**Hand-over note after the customer visit**

The customer builds complete circuit-board lines. They want an enclosed delta-robot cell with its own belt to end each line, about 60 a year. Their users now unload by hand.

**The work**
- Boards come from the machine on the right at 1,070 mm above the floor, at any angle, spread over 650 mm. The cell must find them, pick them from the moving belt, turn them square and stack them.
- Boards measure up to 430 x 300 mm, are 1.6 to 12 mm thick, and weigh up to 3 kg with their carriers. Many are drilled right through.
- Rate: 20 boards a minute, laid within 0.5 mm. The robot must move 3 kg at 4 g over the belt.
- An operator at the front takes away stacks of up to 300 N while picking goes on.
- Boards that are left on the belt go out on the left, where a stand that we also supply must carry 300 N.

**The place**
- 2.7 m along the line with the stand, 1.7 m deep when no stack is out, and 3.0 m high. A stack may come 500 mm into the aisle.
- 1,300 kg at most, for their floor.
- The next machine stands close on the right, so service is from the other sides.
- Three-phase 230 V, 4 kW, and air at 6 bar.
- The hall is protected against static discharge.
- People walk past all day. ISO 13855 and ISO 13857 apply.

**What it must fit**
- Their own grippers, made for flange ISO 9409-1-31.5-4-M5.
- Their 15 inch monitor, with VESA 100 holes.

**Money**
They expect a build cost of no more than 60,000 euros per cell. Processes and suppliers are open.

**Design reasoning**

**What 20 boards a minute means**

Each board gets 3 s. The hardest pick is 3 kg at 4 g. With gripper, platform, turning shaft and half the rods I estimate 7.1 kg moving, so 7.1 x 5 x 9.81 = 348 N including weight. Boards nose to tail need 20 x 0.43 = 8.6 m/min of belt. The other loads are a 300 N stack and a hand reaching in at the front.

**Two stacks beside one belt**

With one tray, a 20 s exchange lets about seven boards pass. Two trays, each 498 mm wide and 526 mm apart, fit the 1,080 mm front opening, and one fills while the other is emptied.

Trays level with the belt would have only 440 mm between conveyor and cabinet front, too little for 520 mm guides. I put their floors 281 mm below the belt, so that they slide back under it. The price is a longer reach downward.

**Where the robot hangs**

The axis stands midway between the trays and 90 mm in front of the cabinet's middle. Upper arms are 380 mm and forearms 865 mm, 1,245 mm together. Laying on a tray stretches the farthest arm to 1,221 mm. Hung over the belt's middle, the robot would need 1,338 mm and couldn't reach.

For a small board near the belt's far side, 530 mm from the axis, the rods swing asin(530/865) = 38 degrees; their joints allow 42.

**Shoulders and forearms**

The 348 N asks 348/3 x 0.38 = 44 N m of each shoulder; sideways moves and rotor inertia add to that. A 2.4 N m servo behind a 28:1 planetary reducer gives 64 N m rated and 178 peak, and the reducer bears 234 when accelerating. Its 2 arcmin of play is 0.22 mm at the elbow; the turning reducer's 3 arcmin add 0.23 mm at the largest board's corner. A 4 N m brake holds 112 N m at the arm.

The arms are milled from 7075 plate, with 5 mm flanges and 4 mm ribs. Each forearm is a pair of 19 x 1 aluminium tubes on 16 mm steel balls in acetal cups. Two 52 N springs at each end close the joints without play. Bolted joints would hold too, but after a crash these rods click back on by hand.

**Turning the board**

A motor on the platform loses: the turning axis's reducer alone weighs 1.45 kg, and all of it would move at 4 g. The motor stays on the base and drives a telescopic shaft with two universal joints. A 3 kg board has 0.069 kg m2; a quarter turn in 0.25 s asks 7 N m, against 8.3 rated and 23 peak. At the trays the shaft has 35 mm of travel left.

**Holding a board full of holes**

Sideways at 4 g, with a friction of 0.5, 3 kg needs 3 x 39.2/0.5 + 29 = 265 N. The foam pad's 32 cells cover 9,350 mm2 and hold 560 N at 0.6 bar. One large cup would lose its hold over a large hole or the board's edge. Here each cell draws through its own 1.2 mm restrictor, so a leak stays local. I estimate 180 N on a heavily drilled board.

**The open front**

A sliding door would stop picking at each exchange, so a 14 mm light curtain guards the front. Over the trays a safe motion monitor limits the tool to 0.75 m/s. Curtain, controller and braking take 12 + 10 + 26 ms; at 2 m/s a hand covers 96 mm, and the standard's least distance is 100. The largest board stays 109 mm behind the beams.

The tray runs 425 mm, which puts the stack's rear edge 16 mm in front of the beams, so the robot can restart. Clear panes close both belt ends but for a slot 15 mm over the belt, enough for a 12 mm carrier. Each of the four doors has two guard locks.

**Belt and trays**

The belt is 730 mm wide and runs on an aluminium bed between stock 30 x 60 profiles. At 70 rpm its rollers give about 13 m/min. A camera over a lit hood finds the boards, and a measuring wheel follows the belt.

Electric tray axes would need two more drives, so the price decides for air cylinders. A 25 mm bore gives 295 N at 6 bar. A full tray of about 47 kg at 0.3 m/s carries 2.1 J, and each shock absorber takes 20. Spring-applied rod brakes hold the trays when the air is gone.

**Frame and processes for sixty a year**

The frame is sawn steel tube, welded and coated as one. Two 100 x 80 x 6 beams carry the robot; with the tool 530 mm to the rear, 4 g on 7.1 kg puts 279 x 720/380 = 528 N on the rear one and bends it less than 0.1 mm. Forward or back, it acts 1.1 m below them: 279 x 1.1/0.38 = 808 N on each, one up, one down. That swings the tool about 0.7 mm, which must settle before laying. The same section in aluminium would bend three times as much.

Sheets are laser-cut and folded, so the shapes need no tools of their own. The robot's base is sand-cast in A356: a pattern pays at 60 a year, a die doesn't. It has at least 1 degree of draft, and only its flange and three drive seats are milled. The 180 drive covers a year are rotation-moulded in nylon.

Bought in: reducers, motor parts, brakes, encoders, bearings, guides, cylinders, ejectors, safety devices, camera and controls.

**Cables, building and service**

Cables climb inside the posts and cross the deck through sealed membranes. Each robot motor has its own plug on the lid. The gripper's air tube and cable follow one arm to a rotary feed.

1. Weld and coat the frame, then hoist the finished robot base under its plate.
2. Slide in the wired backplate and lay the deck over it.
3. Fit controls, trays, conveyor, hood and camera.
4. Hang arms, shaft, platform and rods, then the gripper.
5. Fit doors, panels and roof, and stand the rack at the belt's end.

Service is through double doors at the left and rear, through the front panels for the switchgear, and through the roof for the plugs on the robot's lid. A new belt has to be hot-spliced in place.

**Check against the brief**

- **Belt height 1,070 mm, boards over 650 mm:** met; the belt is 730 mm wide.
- **20 boards a minute:** missed as drawn: the model's cycle takes 3.4 s. Down to a tray and up again, 2 x 0.41 m at 0.75 m/s, can take 1.1 s instead of the drawn 1.4, and the other moves must shrink from 2.0 s to under 1.9, within the drives' limits.
- **3 kg at 4 g:** suction suffices on tight boards, and the drives are to be tested. Missed for drilled 3 kg boards, which need 265 N against 180 and move at 1 g. Stronger ejectors must hold these boards with 265 N and a reserve, to be tried on the worst of them; their size and weight are still open, and so is their air, since the rotary feed passes only 300 l/min and today's two already take 210. Over the trays, where the arms are nearly straight, 3 g is the limit.
- **Within 0.5 mm:** not shown. Both reducers' play, camera, belt tracking and the frame's sway have to be added up, then tested.
- **Board size and thickness:** met; the slot leaves 3 mm over a 12 mm carrier.
- **300 N on trays and stand:** to be tested. The 3 mm tray floor, taken as a 400 mm strip on plain supports, sees 28 MPa but could sag 6 mm, so it needs a rib beneath. The stand's 16 mm top, as a 300 mm strip over 540 mm, sees 3 MPa. The stack hangs 315 mm ahead of its two carriages, which puts 47 N m on each.
- **Picking during an exchange:** missed when a hand goes behind the stack, otherwise to be tested. The robot can go on once a tray is out, but keeps back while it moves, 1.4 s each way, and a hand that reaches through the 16 mm between stack and beams stops it. The trays must run farther out, within the 500 mm of aisle, until a hand fits behind the stack; the carriages' load and the room behind the cylinders have to be worked out.
- **Room:** met, at 2,402 mm long, 1,544 deep (1,673 with the touch panel's lid swung out), 2,721 high and 424 into the aisle.
- **1,300 kg:** estimated at 1,100, to be weighed.
- **Service sides:** met for robot, trays and switchgear; to be tested for the belt's gear motor, which sits behind the control column.
- **230 V, 4 kW:** to be measured. Motors and 24 V loads add up to 3.1 kW before losses.
- **Air at 6 bar:** met for the cylinders, at 295 N; not shown for the ejectors, rated at the full 6 bar. Their suction after the losses in regulator, tube and rotary feed has to be worked out.
- **Static discharge:** to be tested. The foam is conductive, and there is a wrist-strap point. But acetal cups and a bonded shaft leave the gripper no sure path to earth, and the tray floors are painted: it needs an earth lead, they a dissipative coat.
- **ISO 13855 and 13857:** to be tested with measured stopping times. ISO 13857 asks 120 mm behind the belt's slots; the monitor keeps 125.
- **Flange:** met. The spindle's rim is 40 mm across, as in the standard; one as wide as the platform's 54 mm hub would keep out a gripper that centres on the rim. The rotary air feed covers this face, so it repeats rim, recess, dowel hole and the four holes below. Those four are plain: a gripper's M5 screws pass through them into the spindle and must be 34 mm longer than on the bare flange.
- **Monitor:** holes met; its depth is to be checked, since the column has 73 mm behind its face and the monitor is screwed to the back.
- **60,000 euros:** not costed. Sawn tube, stock profile, the sand casting, moulded covers and air cylinders serve it.

The turning shaft has no buffers at its ends, so it relies on the motion monitor, which can't help while a brake is released by hand; the end collar needs a buffer.

The model that follows doesn't yet have the changes that the misses and open points ask for, and they hold up its release.

design.py (build123d, millimetres) builds the pieces and their assembly, and ends with product, the parts list, where each made piece names the folder of its shop programs. Its other words: bodies: what moves as one, the first standing still; joins: how the copies of a body hold; joints: a tree, each at 0 in the pose drawn; flexible: thin and springy; stops: copies that meet at the end of a range; loops: pins that close a linkage; couples: gears, screws, belts and cables; springs: their two ends; cables: drawn only; order: each copy with the way it comes from, and how far; show: about six seconds of the product at work; in_place: wound, tied or threaded where it sits; carries: the load of its use; yearly: how many are made in a year; spec: the ratings, loads, sizes and flows of such a product; drives: what moves each axis; tools: tool points with their payload; unit: two parts of one bought reducer or screw. Part 1 of 8:

FILE: design.py
"""Enclosed delta cell that loads and unloads circuit boards: cabinet, four-axis delta robot, belt, camera hood, two trays and a rack."""

from collections import namedtuple
from functools import cache
from math import asin, atan2, cos, degrees, hypot, radians, sin, sqrt, tan

from build123d import *


# ---------------------------------------------------------------- standards and stock
PITCH = {3: 0.5, 4: 0.7, 5: 0.8, 6: 1, 8: 1.25, 10: 1.5, 12: 1.75}  # ISO 261 coarse threads
CLEAR = {3: 3.4, 4: 4.5, 5: 5.5, 6: 6.6, 8: 9, 10: 11, 12: 13.5}  # ISO 273 clearance holes
CAP_HEAD = {3: (5.5, 2.5), 4: (7, 3), 5: (8.5, 4), 6: (10, 5), 8: (13, 6), 12: (18, 10)}  # ISO 4762: head, key
BUTTON_HEAD = {3: (5.7, 1.65, 2), 4: (7.6, 2.2, 2.5), 5: (9.5, 2.75, 3), 6: (10.5, 3.3, 4), 8: (14, 4.4, 5)}  # ISO 7380: head, height, key
NUT = {10: (16, 5), 12: (18, 6)}  # ISO 4035: across flats, height
SUNK = 2.24  # ISO 10642: head over thread
Bearing = namedtuple("Bearing", "bore outer width split")
B6001, B6002, B6003, B6906 = Bearing(12, 28, 8, 17.1), Bearing(15, 32, 9, 20.4), Bearing(17, 35, 10, 22.8), Bearing(30, 47, 9, 36.5)
RACEWAY = 2  # depth of a deep groove, on the diameter
TIGHT, SLIP, GLUE_GAP, LEAD_IN = 0.02, 0.03, 0.1, 0.5  # press fit, sliding fit and bond line on the diameter; chamfer of bores and spigots
SPINDLE_SEAT, IDLER_SEAT = (size.outer - TIGHT for size in (B6002, B6906))  # N7
ROLLER_SEAT, MOTOR_SEAT = (size.outer + SLIP for size in (B6001, B6003))  # G7: one outer ring of each shaft is bonded in, the other floats
SKIN, SHEET, GAUGE_2, GAUGE_3, PLATE_5, PLATE_6, PLATE_8, PLATE_10, PLATE_16, PLATE_19 = 1.52, 1.9, 2.28, 3.04, 4.76, 6.35, 7.94, 9.53, 15.88, 19.05
KEY, KEY_LENGTH, KEY_SUNK = 5, 16, 3  # DIN 6885 A
CLINCH_HOLE, CLINCH_NUT, CLINCH_SHANK = 5.4, (7.9, 2), 0.9  # self-clinching nut M4, for threads in sheet
EARTH_STUD, EARTH_LUG = (5, 12), (10, 1, 18)  # ring terminal: across, thick, long
EARTH_WASHER = (10, 5.3, 0.6)  # DIN 6798 A, drawn flat and without its teeth
LARGE_WASHER = (18, 6.4, 1.6)  # ISO 7093 M6

# ---------------------------------------------------------------- cabinet
WIDTH, DEPTH, HEIGHT = 1750, 1380, 2400
POST, POST_WALL, TUBE_CORNER = 100, 5, 1.25  # the tubes' corner radius is given in walls
LONG, SHORT = WIDTH - 2 * POST, DEPTH - 2 * POST  # between the posts
FOOT_PLATE, FOOT_OUT, FOOT_PAD = (200, 170), 25, 4
ANCHOR_D, ANCHORS = 14, ((70, -50), (-60, 58))  # on the two sides where the plate stands out
POST_FOOT, POST_TOP = FOOT_PAD + PLATE_16, HEIGHT - SHEET
Tube = namedtuple("Tube", "face depth wall")
BASE_TUBE, DECK_TUBE, MULLION, SASH = Tube(120, 100, 4), Tube(40, 100, 5), Tube(40, 40, 4), Tube(20, 20, 2)
CROSS_TUBE, TOP_TUBE, BEAM_TUBE = Tube(40, 80, 5), Tube(100, 80, 4), Tube(100, 80, 6)
BASE_Z, DECK_Z, SILL_Z, REAR_SILL_Z, CONSOLE_Z, SIDE_WINDOW_Z, WINDOW_Z, FASCIA_Z = 238, 634, 850, 1010, 1019, 1163, 1365, 2070  # upper faces of the rails; lower edges of windows and fascia
COLUMN_X, FASCIA_LIP, SEAM = 305, 42, 2
ELBOW_NOTCH = 180, 22  # in the short fascia's lip, where the left arm's elbow passes: wide, deep
WELD_TAB = 20, 25, 17  # at each end of a fascia's lip: width, height, middle
COLUMN_WIDTH, COLUMN_MID = LONG / 2 - COLUMN_X, (LONG / 2 + COLUMN_X) / 2
WINDOW_WIDTH, WINDOW_MID = LONG / 2 + COLUMN_X, (COLUMN_X - LONG / 2) / 2
BAY, BAY_MID, BAY_TOP = (LONG - MULLION.face) / 2, (LONG + MULLION.face) / 4, DECK_Z - DECK_TUBE.face  # the lower panels' openings
STRIP_THICK, STRIP_LOW, STRIP_HIGH, BAY_STRIP, SIDE_STRIP, TAB = 5, 25, 40, 700, 1100, (30, 25)  # seats behind the panels
TAB_THICK = 8  # a tab reaches past the round corner of a post to its flat
FOOT_SCREWS, FOOT_SCREW_UP, HEAD_SCREWS, SIDE_SCREWS, SIDE_MID_SCREW = (-262, -248, 248, 262), 30, (-260, 0, 260), (-490, -100, 100, 490), 560
EDGE_SCREW_Z = 480  # at both sides of each front panel
VENT, VENT_AT, PANEL_LIP, PANE_HOLE = (48, 44, 3), (250, 30), 12, 5.5  # vent: head, hole, slots
COLUMN_SCREWS = (864, 750)  # heights, at both edges of the column's lower panel
PANE, WINDOW_SCREWS, WINDOW_STILE_SCREWS, SIDE_WINDOW_SCREWS = 5, (-530, -237, 0, 237, 530), (-104, 104), (-580, -200, 200, 580)
DECK, CROSS_X, DECK_SCREW_Y, DECK_SCREW_X = (1720, 1176), 400, 450, 812
FLOOR, FLOOR_BEARER, FLOOR_BEARER_X, FLOOR_EARTH = (1600, 1220), 200, 700, (640, -480)
ROOF_SCREWS = (100, 700)  # from the middle
ROOF_BEARER_X, ROOF_BEARER_SCREWS, ROOF_SEAM_SCREW = 400, (-400, 0, 400), 9  # under the seam and under each half
CABLE_HOLE, CABLE_LOW_Z, CABLE_HIGH_Z, CONSOLE_CABLE_Z = 50, 420, 2150, 1340  # in the posts' inner faces
BEAM_LENGTH, BEAM_Y = 1740, 190  # to each side of the robot
BEAM_TOP = POST_TOP - TOP_TUBE.face
ROBOT_PLATE, ROBOT_OPENING, PLATE_NOTCH = (500, 460), 350, (236, 60)  # notches for the arms: from this radius, this wide
CEILING_END, CEILING_LAP, CEILING_HOLE, ARM_SLOT = 340, 10, 490, (625, 105)
CEILING_BAY = ((0, 0), (302, 0), (302, 115), (270, 445), (20, 445), (20, 200))  # round each drive cover
HANGER = 150, 40, 18  # reach from its beam, width of its legs, flat of its two feet
HANGERS = ((-660, 1, 1), (-175, 1, 1), (140, 1, 1), (315, -1, 1), (250, -1, -1), (-215, -1, -1), (-600, -1, -1))  # x, which beam, which side of it
DECK_CABLE_HOLES, DECK_CABLE_HOLE = ((-235, 300), (740, -150)), 60  # both behind the backplate, away from the terminals
DECK_LEADS, DECK_LANE, MEMBRANE = ((6, 6, 6, 6, 5, 4, 4, 3, 3, 3, 3, 3, 3, 3, 3), (8, 3, 3, 3, 3)), 10, 2  # what passes each hole, its pitch and its seal

# ---------------------------------------------------------------- robot: skeleton
ROBOT_X, ROBOT_Y, SHOULDER_Z = -235, -90, 2046
ARM_AZIMUTHS = (60, 180, 300)
SHOULDER_R, UPPER_ARM, FOREARM, PLATFORM_R, BALL_SPAN = 200, 380, 865, 65, 90
POSE, ARM_UP, ARM_DOWN = 6, 40, 108  # degrees from level: as drawn, and the ends of the range; with all three arms at 111 the rods would stand parallel and guide nothing
ELBOW_R, ELBOW_Z = SHOULDER_R + UPPER_ARM * cos(radians(POSE)), UPPER_ARM * sin(radians(POSE))
ROD_LEAN = degrees(asin((ELBOW_R - PLATFORM_R) / FOREARM))
PLATFORM_Z = SHOULDER_Z + ELBOW_Z - FOREARM * cos(radians(ROD_LEAN))

# ---------------------------------------------------------------- robot: base; heights above the shoulders
BASE_UNDER, BASE_TOP, BASE_R, BASE_EAR = 111, 133, 232, (90, 296, 45, 109)  # ear: from and to along the arm, from and to across
BRACKET, BRACKET_FACE, BRACKET_FACED = (98, 284, 57, 97), 90, 83  # as the ear; the drive's seat lies this far across and reaches this high
BRACKET_TOE = ((98, -72), (160, -90), (225, -90), (284, -74))
SHAFT_LEAN, SHAFT_ROOM = 38, 15  # the brackets keep out of the cone in which the turning shaft swings: half its angle, its radius at the joint
ZERO_PIN, ZERO_AT = 7, (72, 3)  # a gauge pin through arm and bracket holds the arm level while its encoder is zeroed
RING_RIB, CAST_DRAFT, CAST_CORNER, CAST_ROOT = (246, 270, 25), 1.5, 8, 4  # bore, outside, depth
MOUNT_CIRCLE, MOUNT_ANGLES, MOUNT_SPOT, MOUNT_DOWEL, MOUNT_DOWEL_ANGLE = 420, (76, 100), (24, 2), (8, 24), 88
EYE_CIRCLE, EYE_ANGLE, LEAD_HOLE, LEAD_IN_BRACKET, LEAD_IN_FLANGE = 314, 60, 18, (0, -74), (106, 20)
LEADS, LEAD_CIRCLE, BUSH_SQUEEZE, BASE_EARTH = (5, 3.5, 4), 8.4, 0.6, (-105, 35)  # of motor, brake and encoder
LID_D, LID_HEIGHT, LID_RIM, LID_CORNER, LID_DRAFT, LID_CIRCLE, GASKET, GASKET_SQUEEZE = 250, 165, 290, 12, 2, 274, 2, 0.3
SOCKET_AT, SOCKET_THREAD = ((28, 80), (-84, -20), (56, -65), (-56, 40), (84, 20)), 20  # one for each motor, then the brakes'
PLUG_NECK, DRIVE_SOCKET, DRIVE_PLUG = (21, 45, 31), (17, 25, 22), (21, 10, 52)  # across, long, high; thread, in and over the bracket; across, from and to
BOARD, BOARD_SCREW, BOARD_AT, BOARD_SPACER = (50, 76, 1.6), (21, 34), (88, 10), 8  # at: radius and angle
BRAKE_PLUGS, RELEASE_PLUGS, SUPPLY_PLUG = ((17, 20), (17, 0), (17, -20)), ((-19, 20), (-19, 0), (-19, -20)), (0, 32)  # on the board
COVER_LENGTH, COVER_WALL, COVER_CORNER, COVER_EDGE = 328, 3, 12, 8
COVER_ROOT = ((76, -70), (76, 70), (-10, 86), (-98, 66), (-98, -70))  # outward and downward from the shoulder
COVER_END = ((62, -45), (62, 50), (-5, 66), (-168, 20), (-168, -45))
COVER_SCREWS, COVER_GROOVE, GROOVE_FLARE = ((45, 69), (-72, -63), (-68, 66)), 10, 30
COVER_SLOT, COVER_SLIDE = (108, 205, 48), 15  # in its top: wide, long, floor above the shoulder; the cover slides off the reducer and drops past the motor

# ---------------------------------------------------------------- robot: drives
Reducer = namedtuple("Reducer", "nose reach flange circle bolts ratio")
SHOULDER_GEAR, TURN_GEAR = Reducer(90, 48, 128, 116, 6, 28), Reducer(50, 5, 112, 100, 4, 7)
GEAR_FLANGE, GEAR_LENGTH, GEAR_SPLIT, SUN_D = 8, 60, 20, 28
OUTPUT_D, OUTPUT_FACE, OUTPUT_CIRCLE, OUTPUT_HOLES, OUTPUT_DOWEL = 72, 35, 60, 12, (5, 16)
OUTPUT_BEARING, OUTPUT_SEAL = (60, 82, 16), (82, 6)  # bore, outside, width; outside, width
Motor = namedtuple("Motor", "case ties stator stack gap bore rim coil")
SHOULDER_MOTOR, TURN_MOTOR = Motor(104, 95, 85, 23, 63, 51, 2.2, 5.5), Motor(88, 79, 70, 18, 51, 40, 2, 5)
AIR_GAP, MAGNET_OVER, SLOTS, POLES = 0.6, 2, 18, 20
PILOT, SEAL, FRONT_BEARING_Z, STACK_Z, LEAD_OVER, MOTOR_LEAD, MOTOR_END, SHIELD = (50, 3), (15, 26, 7), 6, 23, 4.5, 7, 63, 14
SHAFT_D, SHAFT_NOSE, SHAFT_SHOULDER, SHAFT_TAIL, NOSE_KEY_Z = 14, 30, 21, 6, -17
BOND = GLUE_GAP / 2  # rotor and the hubs of brake and encoder are set in retaining compound
BRAKE_D, BRAKE_LENGTH, BRAKE_CIRCLE, BRAKE_HUB, BRAKE_FLANGE, BRAKE_DISC, BRAKE_PLATE = 87, 42.3, 72, (24, 18), 6, 6, 5
ENCODER, ENCODER_CIRCLE, ENCODER_EAR, ENCODER_HUB, ENCODER_LEAF = (36, 18), 46, 3, (12, 10), (1, 0.3)  # leaf: above the seat, thick
PRELOAD, PRELOAD_ROOM = (34.6, 25.4, 0.4, 1), 0.8  # disc spring behind the floating bearing: outside, bore, thick, free height; its fitted height

# ---------------------------------------------------------------- robot: arms and forearms
ARM_THICK, HUB_R, HUB_FACE, HUB_BORE, HUB_SEAT, TIP_R = 34, 40, 38, 38, 3, 12
DOWEL_SEAT, DOWEL_SUNK = OUTPUT_DOWEL[0] - TIGHT, 10  # the m6 dowel is pressed to the floor of this reamed hole in the hub, and locates in the reducer's H7 hole
ARM_BACK = ((-10, 37), (190, 54), (385, 10))  # three points on each arc: along the arm, and upward
ARM_BELLY = ((8, -36), (200, 12), (372, -8))
ARM_FLANGE, ARM_RIB, WINDOW_CORNER, TRUSS = 5, 4, 3.5, (18, 72, 102, 134, 164, 194, 224, 254, 284, 322)  # the ribs zigzag between these stations
BALL_D, BALL_PLAY, STUD_NECK, STUD_COLLAR, STUD_FLATS, STUD_THREAD, STUD_FILLET, BALL_CROWN = 16, 0.08, 7, (14, 6), 12, 14, 1, 7.5
STUD_REACH = (BALL_SPAN - ARM_THICK) / 2
CUP_D, CUP_DEPTH, CUP_HOLE, CUP_LIP, CUP_SLIT = 20, 8, 8, (17, 2), 1.6  # the cup ends at the ball's middle; its thin lip, across and long, just past it
ROD_HEAD, ROD_THROAT, ROD_SLEEVE, ROD_SPIGOT, ROD_VENT = 28, 26, (22, 48), 30, 5
ROD_TUBE = (19, 1)
SPRING_PIN, SPRING_PIN_AT, SPRING_OFF, ROD_SPRING = (4, 40), 35, 16, (9, 1.4)  # springs: outside and wire

# ---------------------------------------------------------------- robot: platform and turning shaft
LUG_R, PLATFORM_HUB, PLATFORM_UNDER, PLATFORM_RECESS, PLATFORM_WEB = 11, 54, -30, (40, 6), 8
TOOL_FLANGE, TOOL_FACE, TOOL_CIRCLE, TOOL_RECESS, TOOL_DOWEL = 40, -41, 31.5, (20, 4), (5, 10)  # ISO 9409-1-31.5-4-M5
SPINDLE_NUT, SPINDLE_SLEEVE = (22, 5), (19, 15.1, PLATFORM_RECESS[1] - PLATFORM_UNDER - 2 * B6002.width)  # nut M15 x 1; the sleeve lies between the inner rings
TURN_ZERO, TURN_ZERO_ZS = (4, 6), (-18, -36)  # a gauge with two pins lines up a hole in the platform and one in the spindle's flange: across, deep; heights
CARDAN_D, CARDAN_HALF, CARDAN_BORE, CARDAN_SEAT, CARDAN_PIN, CARDAN_PIN_AT = 28, 30, 12, 12, 4, 24  # DIN 808
CARDAN_EAR, CARDAN_GAP, CARDAN_THROAT, TRUNNION = 11, 18, 18, 6
UPPER_CARDAN_Z, LOWER_CARDAN_Z = SHOULDER_Z + 92, PLATFORM_Z + 42
SPLINE_D, SPLINE_NUT, SPLINE_STOP, SPLINE_KEYWAY, SPLINE_IN, SPLINE_OUT = 13, (24, 36), (18, 6), (3.1, 1.5, 17), 30, 540  # travel from the pose
NUT_HOUSING, SHAFT_TUBE, SHAFT_FOOT, SHAFT_LAP, SHAFT_BORE, FOOT_FLOOR = (33, 173), (28, 1.5), (30, 34), 25, 21, 4
NUT_TOP = UPPER_CARDAN_Z - CARDAN_HALF - SPLINE_IN
FOOT_TOP = LOWER_CARDAN_Z + CARDAN_HALF + SHAFT_FOOT[1]

# ---------------------------------------------------------------- gripper; heights above the tool flange
GRIPPER_HUB, TOP_PLATE, SPACER, SPACER_AT, BRIDGE = (TOOL_FLANGE, 34), (94, PLATE_16), (9, 15), 35, (110, 128, PLATE_8)
AIR_RING, AIR_STAY, AIR_PORT, AIR_OUTLET_Z = (52, 2, 14), (36, 8), (36, -26), -22  # ring: across, below the flange, high; stay: radius, across
AIR_VALVE, VACUUM_SWITCH, VACUUM_SWITCH_X = (16, 26), (12, 26), -67  # across, high
PLATE_POCKET, BRIDGE_WINDOW, MANIFOLD_POCKETS, POCKET_SIZE = (64, 9), (80, 44), ((-40, 40), (-82, -52)), (32, 30)  # they save weight
MANIFOLD, MANIFOLD_Y, MANIFOLD_SCREW, SIDE_GROOVE = (172, 40, 46), 44, (46, 12), (6.35, 2, 22)  # groove: width, depth, below the top
END_HOLES, SWITCH_WINDOW = (3.5, 12, (6, 22)), (9, 12)  # for cable ties: across, to either side, below the top; over the vacuum switch's lamp: across, below the top
CHAMBER, EJECTOR, EJECTOR_DOWN, SUPPLY_X, EJECTOR_SCREW_X, ELBOW_PORT = (154, 28, 12), (16, 30), 22, 62, 81, (18, 15)
SUCTION_X, SUCTION_PORT, AIR_TUBE = 72, 9.5, 8  # the tube feeds both ejectors
SILENCER = (26, 97, 16)  # across, high, beyond the end
PAD, PAD_CUP, CUP_PITCH, CUP_COUNT, CUP_ROWS = 8, (15, 20, 3), 20, 8, (25, 49.5)  # cells in the foam: wide, long, corner
ORIFICE, ORIFICE_ROWS, FACE_SCREW, FACE_GASKET, FACE_SQUEEZE = 1.2, (33, 50), (80, 12), 1, 0.15
SUCTION_DOWN = GRIPPER_HUB[1] + TOP_PLATE[1] + SPACER[1] + BRIDGE[2] + MANIFOLD[2] + FACE_GASKET - FACE_SQUEEZE + GAUGE_2 + PAD

# ---------------------------------------------------------------- doors and rear panels
Door = namedtuple("Door", "width height middle hinge")
DOOR_GAP, DOOR_BAR, DOOR_WALL, DOOR_HOLLOW, GROOVE, CORNER_SPIGOT = 3, (30, 15), 2.5, (15, 10), (5.5, 8), 30
SIDE_DOOR = Door((SHORT - 3 * DOOR_GAP) / 2, FASCIA_Z - DOOR_GAP - SIDE_WINDOW_Z, (FASCIA_Z - DOOR_GAP + SIDE_WINDOW_Z) / 2, 308)
REAR_DOOR = Door((LONG - 3 * DOOR_GAP) / 2, FASCIA_Z - REAR_SILL_Z - 2 * DOOR_GAP, (FASCIA_Z + REAR_SILL_Z) / 2, 385)
HINGE, HINGE_SCREW, KNUCKLE = (46, 50, 5), (15, 13), 20
HANDLE, HANDLE_PITCH, HANDLE_IN = (140, 45, 24), 120, 13.5
CATCH, CATCH_X, CATCH_SCREW, CATCH_CABLE, STRIKE = (100, 20, 25), 80, 40, 8, (70, 22, 2)  # guard locks, at top and bottom of each door
UPPER_CATCH_XS = (-CATCH_X, (ELBOW_NOTCH[0] + CATCH[0]) / 2 - ROBOT_Y), (-CATCH_X, CATCH_X)  # at the left, where one stands beside the elbow's notch, and at the rear
CATCH_IN = DOOR_BAR[1] + STRIKE[2] + CATCH[1] / 2
LEDGE, LEDGE_TOP = (25, 4), SIDE_WINDOW_Z + DOOR_BAR[0]  # an angle behind the left doors' lower rails: leg, wall
LEDGE_IN, LEDGE_SCREWS, LEDGE_SCREW_DOWN = MULLION.depth + LEDGE[1], (-560, -365, -170, 170, 365, 560), 16
LOW_CATCH_ZS = LEDGE_TOP - LEDGE[1] - CATCH[2] / 2, REAR_SILL_Z + CATCH[2] / 2  # at the left and at the rear
DOOR_POSTS = (3, 0, 2, 3)  # the post that each door hangs on
LOCK_X, LOCK_Z, LOCK_THREAD, LOCK_CAM, LOCK_SQUARE = 250, 945, 19, (16, 40, 3), 8
FAN, FAN_SCREW, FAN_AT, FAN_FILTER = (120, 38), 52.5, ((-505, -450), (-60, -450)), (3, 10)  # in the floor, under drives and computer; filter: frame, depth
OUTLET_XS, FAN_GRILLE = (-210, -70, 70, 210), (6, 10, 5)  # grille: slot, pitch, rings
AIR_HOLE_AT, PANEL_EARTH = (-30, -70), (-125, 60)  # on the inlet panel
SWITCH_Z, SWITCH_BODY, SWITCH_TAB, SWITCH_SCREW, SWITCH_CABLE, GLAND = 800, (80, 110, 60), (16, 3), 28, 20, (25, 14)  # the isolator's box, on the rear right post
SWITCH_THREAD, SWITCH_NECK, SWITCH_SPINDLE, SWITCH_KNOB = 22, 12, (6, 12), (52, 14)  # knob: across, above the box

# ---------------------------------------------------------------- control column; across from its middle, heights above the floor
CONSOLE_DEEP, CONSOLE_LIP, CONSOLE_CABLE_IN, BACK_SCREWS = 75, 15, 38, (1060, 1545, 2030)
MONITOR_Z, MONITOR_OPENING, MONITOR, SCREEN, SCREEN_ROOM, VESA = 1708, (330, 287), (350, 305, 40), (328, 240), 1.5, 100
TOUCH_AT, TOUCH_CASE, TOUCH_OPENING, TOUCH_SCREEN, TOUCH_SCREW = (-106, 1448), (215, 157, 25), (180, 124), (149, 87), (99, 70)
TOUCH_LID, TOUCH_LUG, TOUCH_OPEN = 3, (70, 30, 5.5), 115  # lugs: across, wide, above the case
BUTTONS = {"Yellow button": ((60, 1492), (118, 1415)), "Green button": ((60, 1415),), "Red button": ((177, 1453),), "Selector": ((118, 1492),), "Stop button": ()}
BUTTON_THREAD, BUTTON_HOLE, BUTTON_ROOM = 22, 22.3, 34
POST_PLATE, POST_PLATE_Z, POST_PLATE_SCREW, POST_BUTTONS = (44, 195), 1162, (10, 89), (66, 13, -42)
FLAP_OPENING, FLAP_Z, FLAP_PIVOT, FLAP_LIP, FLAP_LUG = (431, 211), 1068, 15, 25, (30, 26.2)
FLAP_STAY, FLAP_STOP, FLAP_WASHER, PULL_LIP = (70, 20), (63, 4), (16, 6.2, 2.4), 12  # stay: deep, above the pivot; its pin: deep, across
PULL, PULL_OPENING, PULL_Z, KEYBOARD, FLAP_MAGNET = (109, 47), (100, 38, 14), 1243, (300, 110, 16), (170, 1255, 16)  # keyboard and magnet
GUARD, GUARD_Z, GUARD_SCREW, GUARD_CABLE = (20, 24, 24), 1100, (11, 47), 8  # screws: to either side, above the beam
GUARD_BRACKET, GUARD_SLOT = (34, 82, 3), 34
CURTAIN, CURTAIN_SEAT, CURTAIN_IN, CURTAIN_SCREW_ZS, CURTAIN_CABLE_Z = (26, 570, 13), 8.5, 19, (850, 1340), 1300  # flat bars on post and column
CURTAIN_Z = WINDOW_Z - 3 - CURTAIN[1] / 2
RELEASE_BOX, RELEASE_AT, RELEASE_PITCH, RELEASE_SCREW = (40, 120, 30), (-15, 1450), 36, 68  # behind the front left post, just inside the door
EARTH_POINT, EARTH_POINT_X, EARTH_POINT_SCREW, EARTH_LEAD = (27, 38, 25), 466, (8, 12), 12
TOWER_AT, TOWER_SCREW, TOWER_CABLE, TOWER_D, TOWER_LAMP, TOWER_RING = (839, -650), 19, 10, 50, 26, 7
TOWER_FOOT = ((50, 0), (50, 5), (30, 5), (30, 31), (19, 31), (19, 152), (26, 152), (TOWER_D, 185), (TOWER_D, 201))

# ---------------------------------------------------------------- slotted profile, slot 8
CELL, BIG_CELL, SLOT, SLOT_LIP, CORE, PROFILE_CORNER = 30, 40, 8.2, 2.1, 6.8, 2
HAMMER = (7.8, 16, 4.2, 1.8, 1.6)  # slot nut: wide, long, thick, bevel, neck

# ---------------------------------------------------------------- conveyor
RAIL_YS, RAIL_Z, RAIL_LENGTH, TIE_XS = (-235, 565), 1040, 1704, (-560, -277, 222, 700)
BELT_Y, RAIL_GAP = sum(RAIL_YS) / 2, RAIL_YS[1] - RAIL_YS[0] - CELL
ROLLER, ROLLER_WALL, ROLLER_LENGTH, ROLLER_PLUG, BELT_WIDTH, BELT_THICK = 56, 5, 750, (46, 28), 730, 2  # plug: length and head
BELT_GUIDE, BELT_GUIDE_Y, ROLLER_GROOVE = (6, 4), -356, (8, 5)  # a strip under the belt's front edge and its groove: wide, deep
BLOCK, BLOCK_GRIP, BLOCK_SLOT, BLOCK_SCREW, BEARING_BOSS, ROLLER_FLOAT = 66, 15, 45, (11, 20), 6, 1.5
ROLLER_X = (RAIL_LENGTH + BLOCK) / 2
BED, BED_OFF, BED_SCREW_Y = (1690, 724, PLATE_8), 13, 300  # it lies to the rear of the belt's strip
GEARBOX, BELT_MOTOR, GEARBOX_SCREW, JOURNAL_FLAT = (80, 80, 60), (80, 150), 22, 1
AXLE_FLATS, AXLE_TENON, IDLER_SPACER = 12, 14, (35, 30.2, 3)  # the axle's ends: high, wide
AXLE_SHOULDER = ROLLER_LENGTH / 2 + IDLER_SPACER[2]
NIP_BAR, NIP_GAP, NIP_DOWN, NIP_SCREW, NIP_HUB = (25, 2 * AXLE_SHOULDER, 15), 4, 17, 6, 19  # its top lies so far below the idler's axis
NIP_X, NIP_Z = -sqrt((ROLLER / 2 + BELT_THICK + NIP_GAP) ** 2 - NIP_DOWN ** 2) - NIP_BAR[0] / 2, -NIP_DOWN - NIP_BAR[2] / 2
REAR_LEG_XS = (-780, -235, 640)
LEG_XS, LEG_D, LEG_FLANGE, LEG_BOSS, LEG_SCREW, LEG_SET_Z = (-815, -235, 640), 20, (60, 30, 8), (34, 34), 23, 22
STACK_Z_TOP, STACK_HOOD, STACK_AHEAD = 877, (76, 110, 40), 20  # wide, long, cheeks; its middle lies ahead of the leg
SENSOR_XS, SENSOR_PLATE, SENSOR_SLOT, SENSOR_REACH, SENSOR = (-307, -15), (42, 68), (10, 30), 43, (26, 13, 3.5)
SENSOR_IN, BOARD_BEAM = 8.5, 0.8  # the sensors hang inside the rails; their beam crosses the belt at half a board's thickness
SENSOR_TOP = CELL + BOARD_BEAM + SENSOR[2] / 2 + SHEET
WHEEL, WHEEL_X, WHEEL_Y, WHEEL_ARM = (64, 12), -632, 520, 124
HEIGHT_SENSOR, HEIGHT_FOOT, HEIGHT_SCREW, HEIGHT_TILT = (18, 20, 16), (56, 24, 3), 20, 40  # under the near rail; each looks down and forward at a stack

# ---------------------------------------------------------------- clear guards at the belt's ends
# ISO 13857: the slot for the boards is under 20 high, which asks 120 mm to anything that moves
BOARD_SLOT, UNDER_SLOT, GUARD_ROOM, GUARD_CORNER = 15, 5, 3, 4  # over the belt, under it, and beside rails and locks
PASS_YS, PASS_ZS = (RAIL_YS[0] - CELL / 2 - GUARD_ROOM, RAIL_YS[1] + CELL / 2 + GUARD_ROOM), (RAIL_Z - CELL - UNDER_SLOT, RAIL_Z + CELL + BOARD_SLOT)
GUARD_TAB, GUARD_TAB_YS, GUARD_POST_Z, LEG_NOTCH_Z = (30, 50), (-540, -170, 170, 540), 975, 992  # at the left
GUARD_LAP, GUARD_LAP_SCREW, GUARD_LAP_ZS = 30, 17, (900, 1090)  # at the right, over the posts

# ---------------------------------------------------------------- hood and camera
HOOD_X, HOOD_HALF, HOOD_TOP, HOOD_NECK, HOOD_FOOT, HOOD_PASS, HOOD_SCREW = 548, 276, 1835, 30, 24, 15, 220  # boards pass under its sides
LIGHT, LIGHT_UP = (400, 30, 16), 130
MAST_X, MAST_Y, MAST_FOOT, MAST_ACCESS = 529, 115, 1890, 18
CAMERA_PLATE, CAMERA, CAMERA_SCREW, LENS = (82, 52), (44, 44, 52), (14, 12), (36, 62)

# ---------------------------------------------------------------- trays; drawn nearly run out
TRAY_XS, TRAY_WIDTH, TRAY_FRONT, TRAY_RAIL, TRAY_STROKE = (-498, 28), 498, -1085, 608, 425
TRAY_IN = 400  # travel from the pose to the inner end
TRAY_OUT = TRAY_IN - TRAY_STROKE  # and to the outer end, where the largest stack stands clear of the light curtain
TRAY_PLATE, TRAY_SLOTS, TRAY_SLOT = (97, PLATE_6), (50, 105, 186), (14, 5)
BEARER_YS, BEARER_SPACER, FLOOR_SCREW_YS, FLAG, FLAG_Y = (-880, -700, -438), (28, 17), (-960, -460), (28, 66), -995
GUIDE, GUIDE_SPAN, GUIDE_Y, GUIDE_SCREWS, GUIDE_SINK = (520, 20, 17.5), 150, -328, (-240, -120, 0, 120, 240), (9.5, 8.5)  # size 20, wholly on the deck
CARRIAGE, CARRIAGE_Y, CARRIAGE_SCREW, CARRIAGE_CLEAR = (92, 44, 30), -515, (25, 16), 4.6
GUIDE_XS = [x + s for x in TRAY_XS for s in (-GUIDE_SPAN, GUIDE_SPAN)]
SADDLE, SADDLE_REAR, SADDLE_SCREW = (360, 40), -383, 100  # wide, flange high
BEARER_Z = DECK_Z + CARRIAGE[2] + PLATE_5 + BIG_CELL / 2
TRAY_Z = BEARER_Z + BIG_CELL / 2 + BEARER_SPACER[1] + CELL
CYLINDER, CYLINDER_CAP, CYLINDER_NOSE, PISTON_ROD, ROD_THREAD = (25, 26.5), (30, 17), (22, 22), (10, 66), 22  # ISO 6432, with a longer rod
NOSE_NUT, ROD_BRAKE, ROD_BRAKE_POT = 5, (30, 50), (20, 40)  # across, long; its spring pot: across, high
DOG, DOG_AT = (25, 27), (-90, -405)  # under the saddle: across, long
BUFFER, BUFFER_AXIS, BUFFER_BLOCK, BUFFER_FOOT, BUFFER_SCREW = (14, 100), 13, (24, 30, 24), (52, 30, 8), (19, 40)  # screws: to either side, behind the nose
COUPLER = (24, 45, 16, 18)  # across, long, stud, thread for the rod
CYLINDER_Y = SADDLE_REAR + COUPLER[1] + NUT[10][1] + 1 + TRAY_IN + PISTON_ROD[1]
CYLINDER_FOOT, CYLINDER_FOOT_SCREW = (70, 45, 22), (24, 25)  # wide, long, above the axis

# ---------------------------------------------------------------- transfer rack
RACK_AT, RACK_HALF, RACK_FOOT, RACK_TOP = (-1167, 147), (270, 392), 100, 990  # to the legs' middles
RACK_RAIL_ZS, SHELF, TOP_SHELF, TOP_REACH = (115, 556, 975), 6, 16, 30
GUSSET, GUSSET_WALL, GUSSET_SCREW = (35, 28), 4.5, 20
STUD_IN, STUD_PLATE, STUD_TOP, STUD_BASE = 38, 95, 162, (55, 18)

# ---------------------------------------------------------------- electrical cabinet
BACKPLATE_Y, BACKPLATE_WIDTH, BACKPLATE_LIP, BACKPLATE_SCREW, SHIM = -350, 1500, 30, 18, (16, 4.5, 4)
BACKPLATE_LOW, BACKPLATE_HIGH = BASE_Z + SHEET + MULLION.depth, DECK_Z - PLATE_10 - CROSS_TUBE.face - SHIM[2]
Gear = namedtuple("Gear", "wide high deep y xs")
ON_PLATE = {"Servo drive": Gear(55, 170, 150, 20, (-610, -540, -470, -400)), "Belt inverter": Gear(70, 130, 120, 20, (-300,)), "Controller": Gear(110, 170, 130, 20, (-180,)),
            "Vision computer": Gear(200, 170, 80, 20, (10,)), "Mains filter": Gear(50, 170, 70, 20, (145,)), "Motion monitor": Gear(50, 170, 120, 20, (-690,))}
ON_PANEL = {"Air regulator": Gear(50, 120, 60, 20, (-260,)), "Dump valve": Gear(50, 120, 70, 20, (-175,)), "Valve terminal": Gear(150, 70, 60, 45, (-30,))}  # outside, on the inlet panel
ON_RAIL = {"Breaker": Gear(54, 85, 75, 70, (215,)), "Contactor": Gear(45, 80, 90, 70, (270, 320)), "Safety relay": Gear(90, 100, 115, 70, (391,)), "Power supply": Gear(82, 125, 125, 70, (481,)),
           "Input module": Gear(100, 100, 70, 70, (578,)), "Terminal row": Gear(70, 55, 48, 70, (666,))}
DIN_RAIL, DIN_RAIL_X, DIN_SCREW, GEAR_TAB = (550, 35, 7.5), 450, 268, (16, 3)  # EN 60715
PLATE_EARTH = 650, -90
RAIL_CLIP = (1.2, 24, 0.6)  # thick, root, barb

# ---------------------------------------------------------------- wiring
BEND, LANE, ROBOT_LANE, LOOM_Y, UNDER_PLATE_Z = 3.6, 8.2, 11.5, -550, 260  # bend radius in diameters; pitch of a bundle, and of the robot's; the loom before the switchgear
POST_X, POST_Y, BEHIND_BUTTONS, ELBOW_LOOP = (WIDTH - POST) / 2, (DEPTH - POST) / 2, 20, 26

# Screws by their use: standard, thread, length
SCREWS = {
    "Deck screw": ("ISO4762", 5, 16), "Roof screw": ("ISO7380", 4, 8), "Pane screw": ("ISO7380", 4, 25), "Guard pane screw": ("ISO7380", 4, 12),
    "Bay screw": ("ISO7380", 4, 8), "Side screw": ("ISO7380", 4, 8), "Column screw": ("ISO7380", 4, 8),
    "Mount bolt": ("ISO4762", 12, 35), "Reducer screw": ("ISO4762", 6, 20), "Turn reducer screw": ("ISO4762", 5, 20), "Tie screw": ("ISO4762", 4, 85),
    "Brake screw": ("ISO4762", 4, 55), "Encoder screw": ("ISO4762", 3, 6), "Cover screw": ("ISO4762", 4, 10), "Lid screw": ("ISO4762", 4, 12),
    "Board screw": ("ISO4762", 3, 16), "Arm screw": ("ISO4762", 5, 40), "Tool screw": ("ISO4762", 5, 50), "Spacer screw": ("ISO4762", 5, 40),
    "Bridge screw": ("ISO7380", 4, 16), "Stay screw": ("ISO4762", 4, 60), "Ejector screw": ("ISO4026", 4, 12), "Spline screw": ("ISO4026", 3, 6), "Earth screw": ("ISO7380", 5, 10),
    "Post hinge screw": ("ISO10642", 5, 10), "Door hinge screw": ("ISO10642", 5, 20), "Handle screw": ("ISO7380", 6, 25), "Catch screw": ("ISO4762", 4, 30),
    "Fan screw": ("ISO7380", 4, 12), "Cam screw": ("ISO7380", 6, 10), "Switch screw": ("ISO7380", 4, 10), "Release screw": ("ISO7380", 4, 10), "Air gear screw": ("ISO7380", 4, 8),
    "Face screw": ("ISO10642", 3, 8), "Flap stop": ("ISO4026", 4, 12), "Height sensor screw": ("ISO7380", 6, 10), "Nip screw": ("ISO7380", 5, 16),
    "Back screw": ("ISO7380", 4, 8), "Monitor screw": ("ISO7380", 4, 8), "Touch screw": ("ISO7380", 4, 8), "Magnet screw": ("ISO7380", 4, 8),
    "Plate screw": ("ISO7380", 3, 8), "Guard screw": ("ISO4762", 4, 10), "Earth point screw": ("ISO4762", 3, 10), "Tower screw": ("ISO7380", 4, 10), "Curtain screw": ("ISO4762", 4, 14),
    "Tie bolt": ("ISO7380", 8, 45), "Block screw": ("ISO4762", 8, 30), "Tension screw": ("ISO4762", 6, 35), "Bed screw": ("ISO10642", 6, 16), "Gearbox screw": ("ISO4762", 6, 70),
    "Leg top screw": ("ISO4762", 6, 16), "Leg foot screw": ("ISO4762", 6, 16), "Leg set screw": ("ISO4026", 6, 6), "Stack screw": ("ISO7380", 6, 16),
    "Bracket screw": ("ISO7380", 6, 10), "Sensor screw": ("ISO7380", 3, 5), "Stack sensor screw": ("ISO7380", 3, 6), "Wheel screw": ("ISO4762", 6, 12), "Hood screw": ("ISO7380", 6, 10),
    "Mast screw": ("ISO4762", 8, 25), "Camera plate screw": ("ISO10642", 6, 16), "Camera screw": ("ISO4762", 4, 14),
    "Guide screw": ("ISO4762", 5, 16), "Carriage screw": ("ISO4762", 5, 10), "Saddle screw": ("ISO7380", 6, 12), "Bearer screw": ("ISO4762", 6, 65), "Tray block screw": ("ISO4762", 8, 30),
    "Tray plate screw": ("ISO4762", 4, 14), "Floor screw": ("ISO7380", 6, 10), "Flag screw": ("ISO7380", 6, 10), "Cylinder screw": ("ISO4762", 6, 14),
    "Dog screw": ("ISO4762", 8, 25), "Buffer screw": ("ISO4762", 5, 16),
    "Gusset screw": ("ISO7380", 6, 12), "Stud plate screw": ("ISO7380", 8, 25), "Top screw": ("ISO10642", 8, 30),
    "Backplate screw": ("ISO7380", 4, 12), "Gear screw": ("ISO7380", 4, 8), "Rail screw": ("ISO7380", 4, 6),
}


# ================================================================ features that the pieces share
UP, DOWN = (Align.CENTER, Align.CENTER, Align.MIN), (Align.CENTER, Align.CENTER, Align.MAX)
SIDES, OVER = (-1, 1), Rot(180, 0, 0)


def spot(at, way, x=None):
    """A place at a point, with its z along way."""
    return Location(Plane(at, x_dir=x, z_dir=way))


def grid(xs, ys, z=0):
    return [Pos(x, y, z) for x in xs for y in ys]


def both(half):
    return -half, half


def ring(circle, count, z=0, start=0):
    return [Rot(0, 0, start + k * 360 / count) * Pos(circle / 2, 0, z) for k in range(count)]


def within(frames, places):
    """Each place in each frame."""
    return [frame * place for frame in frames for place in places]


def turned_over(places):
    return [place * OVER for place in places]


def behind(places, depth):
    """On the far face of what is so thick, facing away."""
    return within(places, [Pos(0, 0, -depth) * OVER])


def hole(d, places, depth):
    """Plain holes, down from each place."""
    with Locations(*places):
        Cylinder(d / 2, depth, align=DOWN, mode=Mode.SUBTRACT)


def blind_thread(m, places, depth):
    """Tapped holes whose core is drilled three pitches deeper."""
    hole(m, places, depth)
    hole(round(m - PITCH[m] + 0.01, 1), places, depth + 3 * PITCH[m])


def countersunk(m, places, depth):
    with Locations(*places):
        CounterSinkHole(CLEAR[m] / 2, SUNK * m / 2, depth, 90)


def boss(d, places, height):
    with Locations(*places):
        Cylinder(d / 2, height, align=UP)


def block(size, places, mode=Mode.ADD):
    """Boxes that stand on each place."""
    with Locations(*places):
        Box(*size, align=UP, mode=mode)


def half_section(*corners):
    """The half section of a round piece from (diameter, z) corners; a third number chamfers that corner."""
    with BuildSketch() as half:
        Polygon(*[(c[0] / 2, c[1]) for c in corners], align=None)
        for d, z, size in (c for c in corners if len(c) > 2):
            chamfer(half.vertices().sort_by_distance((d / 2, z, 0))[0], size)
    return Plane.XZ * half.sketch


def rounded(corners, radius, plane=Plane.XY):
    with BuildSketch() as outline:
        Polygon(*corners, align=None)
        fillet(outline.vertices(), radius)
    return plane * outline.sketch


def plate(width, height, thick, corner=0):
    """A flat piece whose outer face lies on z = 0."""
    with BuildSketch() as outline:
        RectangleRounded(width, height, corner) if corner else Rectangle(width, height)
    extrude(outline.sketch, amount=-thick)


def fold(edge, length, angle, thick, radius):
    """Bends a sheet at an edge, inward if the angle is positive, and gives the plane on which the flange begins.
    The edge's plane lies on the outer face, with x along the edge and y away from the sheet."""
    pivot = Axis(edge.from_local_coords((0, 0, -thick - radius if angle > 0 else radius)), edge.x_dir * (-1 if angle > 0 else 1))
    with BuildSketch() as cut:
        Rectangle(length, thick, align=(Align.CENTER, Align.MAX))
    revolve(edge * (Plane.XZ * cut.sketch), pivot, abs(angle))
    start = Vertex(edge.origin).rotate(pivot, abs(angle))
    return Plane(Vector(start), edge.x_dir, edge.z_dir.rotate(Axis((0, 0, 0), pivot.direction), abs(angle)))


def leaf(plane, corners, thick):
    """A flat part of a folded sheet."""
    with BuildSketch() as outline:
        Polygon(*corners, align=None)
    extrude(plane * outline.sketch, amount=thick, dir=-plane.z_dir)


def flange(edge, length, reach, thick, angle=90):
    """A square flange, bent at a radius of one thickness, with reach of flat beyond the bend. Gives its free edge."""
    root = fold(edge, length, angle, thick, thick)
    leaf(root, [(-length / 2, 0), (length / 2, 0), (length / 2, reach), (-length / 2, reach)], thick)
    return root.shift_origin(root.from_local_coords((0, reach, 0)))


def rim(turn, distance, middle=(0, 0, 0)):
    """The edge of a flat piece that lies at a distance from its middle: turn 0 is +y, 90 is -x."""
    return Plane(Pos(*middle) * Rot(0, 0, turn) * Pos(0, distance))


def keyway(place, depth):
    """The seat of a parallel key, along the place's x and down from it."""
    with BuildSketch() as seat:
        SlotOverall(KEY_LENGTH, KEY)
    extrude(place * seat.sketch, amount=-depth, mode=Mode.SUBTRACT)


def keyed_bore(d, z, length):
    """A hub's bore with its keyway toward +x, upward from z."""
    hole(d, [Pos(0, 0, z + length)], length)
    block((KEY, KEY, length), [Pos(d / 2 - KEY_SUNK + KEY / 2 + 0.2, 0, z)], Mode.SUBTRACT)


def hexagon(across_flats, z, height, mode=Mode.ADD):
    with BuildSketch() as outline:
        RegularPolygon(across_flats / 2, 6, major_radius=False)
    extrude(Plane.XY.offset(z) * outline.sketch, amount=height, mode=mode)


def tube(size, length):
    """Rectangular tube along x, with its outer face on z = 0."""
    with BuildSketch() as section:
        with Locations((0, -size.depth / 2)):
            RectangleRounded(size.face, size.depth, TUBE_CORNER * size.wall)
            RectangleRounded(size.face - 2 * size.wall, size.depth - 2 * size.wall, (TUBE_CORNER - 1) * size.wall, mode=Mode.SUBTRACT)
    extrude(Plane.YZ * section.sketch, amount=length / 2, both=True)


def on_top(size, xs, inward):
    """Places on the upper face of a tube that lies in a wall."""
    return [spot((x, size.face / 2, -inward), (0, 1, 0)) for x in xs]


def post_tube():
    with BuildSketch() as section:
        RectangleRounded(POST, POST, TUBE_CORNER * POST_WALL)
        RectangleRounded(POST - 2 * POST_WALL, POST - 2 * POST_WALL, (TUBE_CORNER - 1) * POST_WALL, mode=Mode.SUBTRACT)
    extrude(section.sketch, amount=POST_TOP - POST_FOOT)


def on_post(turn, xs, heights):
    """Places on a post's face: turn 0 is the front, 90 the right; heights above the floor."""
    return [Rot(0, 0, turn) * Pos(x, -POST / 2, z - POST_FOOT) * Rot(90, 0, 0) for x in xs for z in heights]


def hinge_holes(turn, side, door):
    """For a door that hangs at that side of the face."""
    heights = [door.middle + h + s for h in both(door.hinge) for s in both(HINGE_SCREW[1])]
    hole(5, on_post(turn, [side * (POST / 2 + DOOR_GAP / 2 - HINGE_SCREW[0])], heights), POST_WALL)


def guard_screws(z=0):
    return grid(both(GUARD_SCREW[0]), GUARD_SCREW[1:], z)


def release_place():
    return on_post(180, RELEASE_AT[:1], RELEASE_AT[1:])


def release_screws(z=0):
    return grid([0], both(RELEASE_SCREW), z)


def switch_place():
    return on_post(180, [0], [SWITCH_Z])


def switch_screws(z=0):
    return grid(both(SWITCH_SCREW), both((SWITCH_BODY[1] + SWITCH_TAB[0]) / 2), z)

def guard_lap_holes(side):
    """For the right pane, at that side of the post's outer face."""
    hole(4, on_post(90, [side * (POST / 2 - GUARD_LAP_SCREW)], GUARD_LAP_ZS), POST_WALL)


def catch_lead_place(k):
    """For the cable of a lower guard lock, on the post that its door hangs on."""
    turn, side = ((0, -1), (180, 1), (-90, -1), (90, 1))[k]
    return on_post(turn, [side * (POST / 2 - CATCH_IN)], [LOW_CATCH_ZS[k // 2]])


def catch_screws():
    """Along a wall, from its middle."""
    return [x + s for x in both(CATCH_X) for s in both(CATCH_SCREW)]


def button_holes():
    hole(BUTTON_ROOM, on_post(0, [0], [POST_PLATE_Z + z for z in POST_BUTTONS]), POST_WALL)
    hole(3, on_post(0, both(POST_PLATE_SCREW[0]), [POST_PLATE_Z + z for z in both(POST_PLATE_SCREW[1])]), POST_WALL)


def ceiling_faces():
    """The ceiling less its openings for base, covers and arms: the front plate and the rear one."""
    left, front = -WIDTH / 2 + FASCIA_LIP - CEILING_LAP, -DEPTH / 2 + FASCIA_LIP - CEILING_LAP
    with BuildSketch() as ceiling:
        with Locations(((left + CEILING_END) / 2 - ROBOT_X, -ROBOT_Y)):
            Rectangle(CEILING_END - left, -2 * front)
        with Locations(*[(-(WIDTH - POST) / 2 - ROBOT_X, s * (DEPTH - POST) / 2 - ROBOT_Y) for s in SIDES]):
            Rectangle(POST + 2 * SEAM, POST + 2 * SEAM, mode=Mode.SUBTRACT)
        Circle(CEILING_HOLE / 2, mode=Mode.SUBTRACT)
        with Locations(*[Rot(0, 0, a) for a in ARM_AZIMUTHS]):
            Polygon(*CEILING_BAY, align=None, mode=Mode.SUBTRACT)
            Rectangle(ARM_SLOT[0], 2 * ARM_SLOT[1], align=(Align.MIN, Align.CENTER), mode=Mode.SUBTRACT)
    return ceiling.faces().sort_by(SortBy.AREA)[-2:]


def limbs(z=0):
    """One frame for each arm: x outward, z up."""
    return [Rot(0, 0, a) * Pos(0, 0, z) for a in ARM_AZIMUTHS]


def shoulders(across=0):
    """On each shoulder's axis: x outward, y down, z toward the motor."""
    return within(limbs(), [Pos(SHOULDER_R, across) * Rot(-90, 0, 0)])


def mount_bolts(z):
    return within(limbs(z), [Rot(0, 0, a) * Pos(MOUNT_CIRCLE / 2, 0) for a in MOUNT_ANGLES])


def mount_dowels(z):
    return within(limbs(z)[:2], [Rot(0, 0, MOUNT_DOWEL_ANGLE) * Pos(MOUNT_CIRCLE / 2, 0)])


def board_place(z):
    return Rot(0, 0, BOARD_AT[1]) * Pos(BOARD_AT[0], 0, z)


def board_screws(z=0):
    return grid(both(BOARD_SCREW[0]), both(BOARD_SCREW[1]), z)


def ties(motor, z):
    return ring(motor.ties, 4, z, 45)


def lead_z(motor):
    """Just over the winding."""
    return STACK_Z + motor.stack + motor.coil + LEAD_OVER


def arm_holes(z):
    """The dowel's place, then the screws'."""
    dowel, *screws = ring(OUTPUT_CIRCLE, OUTPUT_HOLES, z)
    return [dowel], screws


def lead_places(z=0):
    return ring(LEAD_CIRCLE, len(LEADS), z, 90)


def spline_screw():
    return spot((NUT_HOUSING[0] / 2, 0, -SPLINE_NUT[1] / 2), (1, 0, 0), (0, 1, 0))


def cross_hole(z, tight=0):
    hole(CARDAN_PIN - tight, [spot((CARDAN_D, 0, z), (1, 0, 0))], 2 * CARDAN_D)


def profile(length, cell=CELL, cells=1):
    """Slotted profile along x, one cell wide and one or two high."""
    half, wide, floor = cell / 2, 0.275 * cell, 0.2 * cell
    side = [(SLOT / 2, half), (SLOT / 2, half - SLOT_LIP), (wide, half - SLOT_LIP), (wide, wide + 1.55), (floor - 1.55, floor)]
    cores = [(0, cell * (k - (cells - 1) / 2)) for k in range(cells)]
    with BuildSketch() as section:
        RectangleRounded(cell, cells * cell, PROFILE_CORNER)
        for k, core in enumerate(cores):
            with Locations(core):
                Circle(CORE / 2, mode=Mode.SUBTRACT)
                for turn in (90, 270, *[180] * (k == 0), *[0] * (k == cells - 1)):
                    Polygon(*[(-x, y) for x, y in side], *side[::-1], align=None, rotation=turn, mode=Mode.SUBTRACT)
        if cells == 2:
            quarter = [(half - SLOT_LIP, half - wide - 2), (wide + 0.7, half - wide - 2), (floor - 1.5, half - floor + 0.2)]
            upper = quarter + [(-x, y) for x, y in quarter[::-1]]
            Polygon(*upper, *[(-x, -y) for x, y in upper], align=None, mode=Mode.SUBTRACT)
        if cell > CELL:
            with GridLocations(cell - 8.2, cell - 8.2, 2, 2):
                Circle(2.2, mode=Mode.SUBTRACT)
    extrude(Plane.YZ * section.sketch, amount=length / 2, both=True)


def core_threads(length, ends, heights=(0,)):
    hole(8, [spot((s * length / 2, 0, z), (s, 0, 0)) for s in ends for z in heights], 22)


# ================================================================ standard parts
@cache
def make_screw(name):
    standard, m, length = SCREWS[name]
    tip = [(0, -length), (m, -length, 0.12 * m)]
    with BuildPart() as screw:
        if standard == "ISO4762":
            (head, key), top = CAP_HEAD[m], m
            revolve(half_section(*tip, (m, 0), (head, 0), (head, top, 0.08 * m), (0, top)), Axis.Z)
        elif standard == "ISO7380":
            head, top, key = BUTTON_HEAD[m]
            revolve(half_section(*tip, (m, 0), (head, 0), (head, 0.15 * top), (0.85 * head, 0.55 * top), (0.45 * head, top), (0, top)), Axis.Z)
        elif standard == "ISO10642":
            top, key = 0, BUTTON_HEAD[m][2]
            revolve(half_section(*tip, (m, (1 - SUNK) * m / 2), (SUNK * m, 0), (0, 0)), Axis.Z)
        else:
            top, key = 0, m / 2
            revolve(half_section(*tip, (m, 0), (0, 0)), Axis.Z)
        hexagon(key, top, -0.45 * m, Mode.SUBTRACT)
    return screw.part


@cache
def make_lock_nut(m, across_flats, height):
    with BuildPart() as nut:
        hexagon(across_flats, 0, height)
        Hole(m / 2)
    return nut.part


@cache
def make_clinch_nut():
    with BuildPart() as nut:
        Cylinder(CLINCH_NUT[0] / 2, CLINCH_NUT[1], align=UP)
        Cylinder(CLINCH_HOLE / 2, CLINCH_SHANK, align=DOWN)
        Hole(2)
    return nut.part


@cache
def make_earth_stud():
    d, length = EARTH_STUD
    with BuildPart() as stud:
        revolve(half_section((0, 0), (d, 0), (d, length, 0.6), (0, length)), Axis.Z)
    return stud.part


@cache
def make_earth_lug():
    """The wire leaves its barrel along +x."""
    wide, thick, long = EARTH_LUG
    with BuildPart() as lug:
        Cylinder(wide / 2, thick, align=UP)
        block((long - 2, wide / 2, thick), [Pos(long / 2 - 1, 0)])
        boss(wide / 2 + 0.6, [spot((long, 0, thick + 2), (-1, 0, 0))], long / 2)
        hole(5.3, [Pos(0, 0, thick)], thick)
    return lug.part


@cache
def make_grommet(d, wall):
    """Lines a hole that cables pass"""
    with BuildPart() as grommet:
        revolve(half_section((d - 4, 2), (d + 6, 2, 1), (d + 6, 0), (d, 0), (d, -wall), (d + 2, -wall), (d - 2, -wall - 3), (d - 4, -wall - 3)), Axis.Z)
    return grommet.part


def deck_leads(n):
    """Each cable or tube of a hole in the deck, with its place; the thickest lie in the middle."""
    steps = [DECK_LANE * (k - 1.5) for k in range(4)]
    return list(zip(DECK_LEADS[n], sorted(((x, y) for x in steps for y in steps), key=lambda at: hypot(*at))))


@cache
def make_deck_grommet(n):
    """Its membrane is pierced for each cable and closes round it"""
    with BuildPart() as grommet:
        add(make_grommet(DECK_CABLE_HOLE, PLATE_10))
        Cylinder(DECK_CABLE_HOLE / 2, MEMBRANE, align=UP)
        for d, at in deck_leads(n):
            hole(d + 0.2, [Pos(*at, MEMBRANE)], MEMBRANE)
    return grommet.part


@cache
def make_sleeve(outer, bore, length):
    with BuildPart() as sleeve:
        Cylinder(outer / 2, length, align=UP)
        Hole(bore / 2)
    return sleeve.part


@cache
def make_dowel(d, length):
    with BuildPart() as dowel:
        revolve(half_section((0, 0), (d, 0, d / 10), (d, length, d / 10), (0, length)), Axis.Z)
    return dowel.part


@cache
def make_key():
    with BuildPart() as key:
        with BuildSketch():
            SlotOverall(KEY_LENGTH, KEY)
        extrude(amount=KEY)
    return key.part


def raceway(size, gap):
    """Corners of the inner ring's groove, or of the row of balls that runs in it."""
    middle, half = size.width / 2, size.width / 4 - gap / 2
    return [(size.split + gap, middle - half), (size.split - RACEWAY + gap, middle - half / 2), (size.split - RACEWAY + gap, middle + half / 2), (size.split + gap, middle + half)]


@cache
def make_inner_ring(size):
    with BuildPart() as inner:
        revolve(half_section((size.bore, 0), (size.split, 0), *raceway(size, 0), (size.split, size.width), (size.bore, size.width)), Axis.Z)
    return inner.part


@cache
def make_outer_ring(size):
    """With the balls and seals."""
    with BuildPart() as outer:
        revolve(half_section((size.split + 0.2, 0), (size.outer, 0, 0.3), (size.outer, size.width, 0.3), (size.split + 0.2, size.width), *raceway(size, 0.2)[::-1]), Axis.Z)
    return outer.part


# ================================================================ welded frame
# The threads for deck, panels, panes, roof and backplate are spotted through those pieces and tapped after welding.
@cache
def make_foot_pad():
    with BuildPart() as pad:
        plate(*FOOT_PLATE, FOOT_PAD, 4)
        hole(ANCHOR_D, [Pos(*a) for a in ANCHORS], FOOT_PAD)
    return pad.part


@cache
def make_foot_plate():
    with BuildPart() as foot:
        plate(*FOOT_PLATE, PLATE_16, 4)
        hole(ANCHOR_D, [Pos(*a) for a in ANCHORS], PLATE_16)
    return foot.part
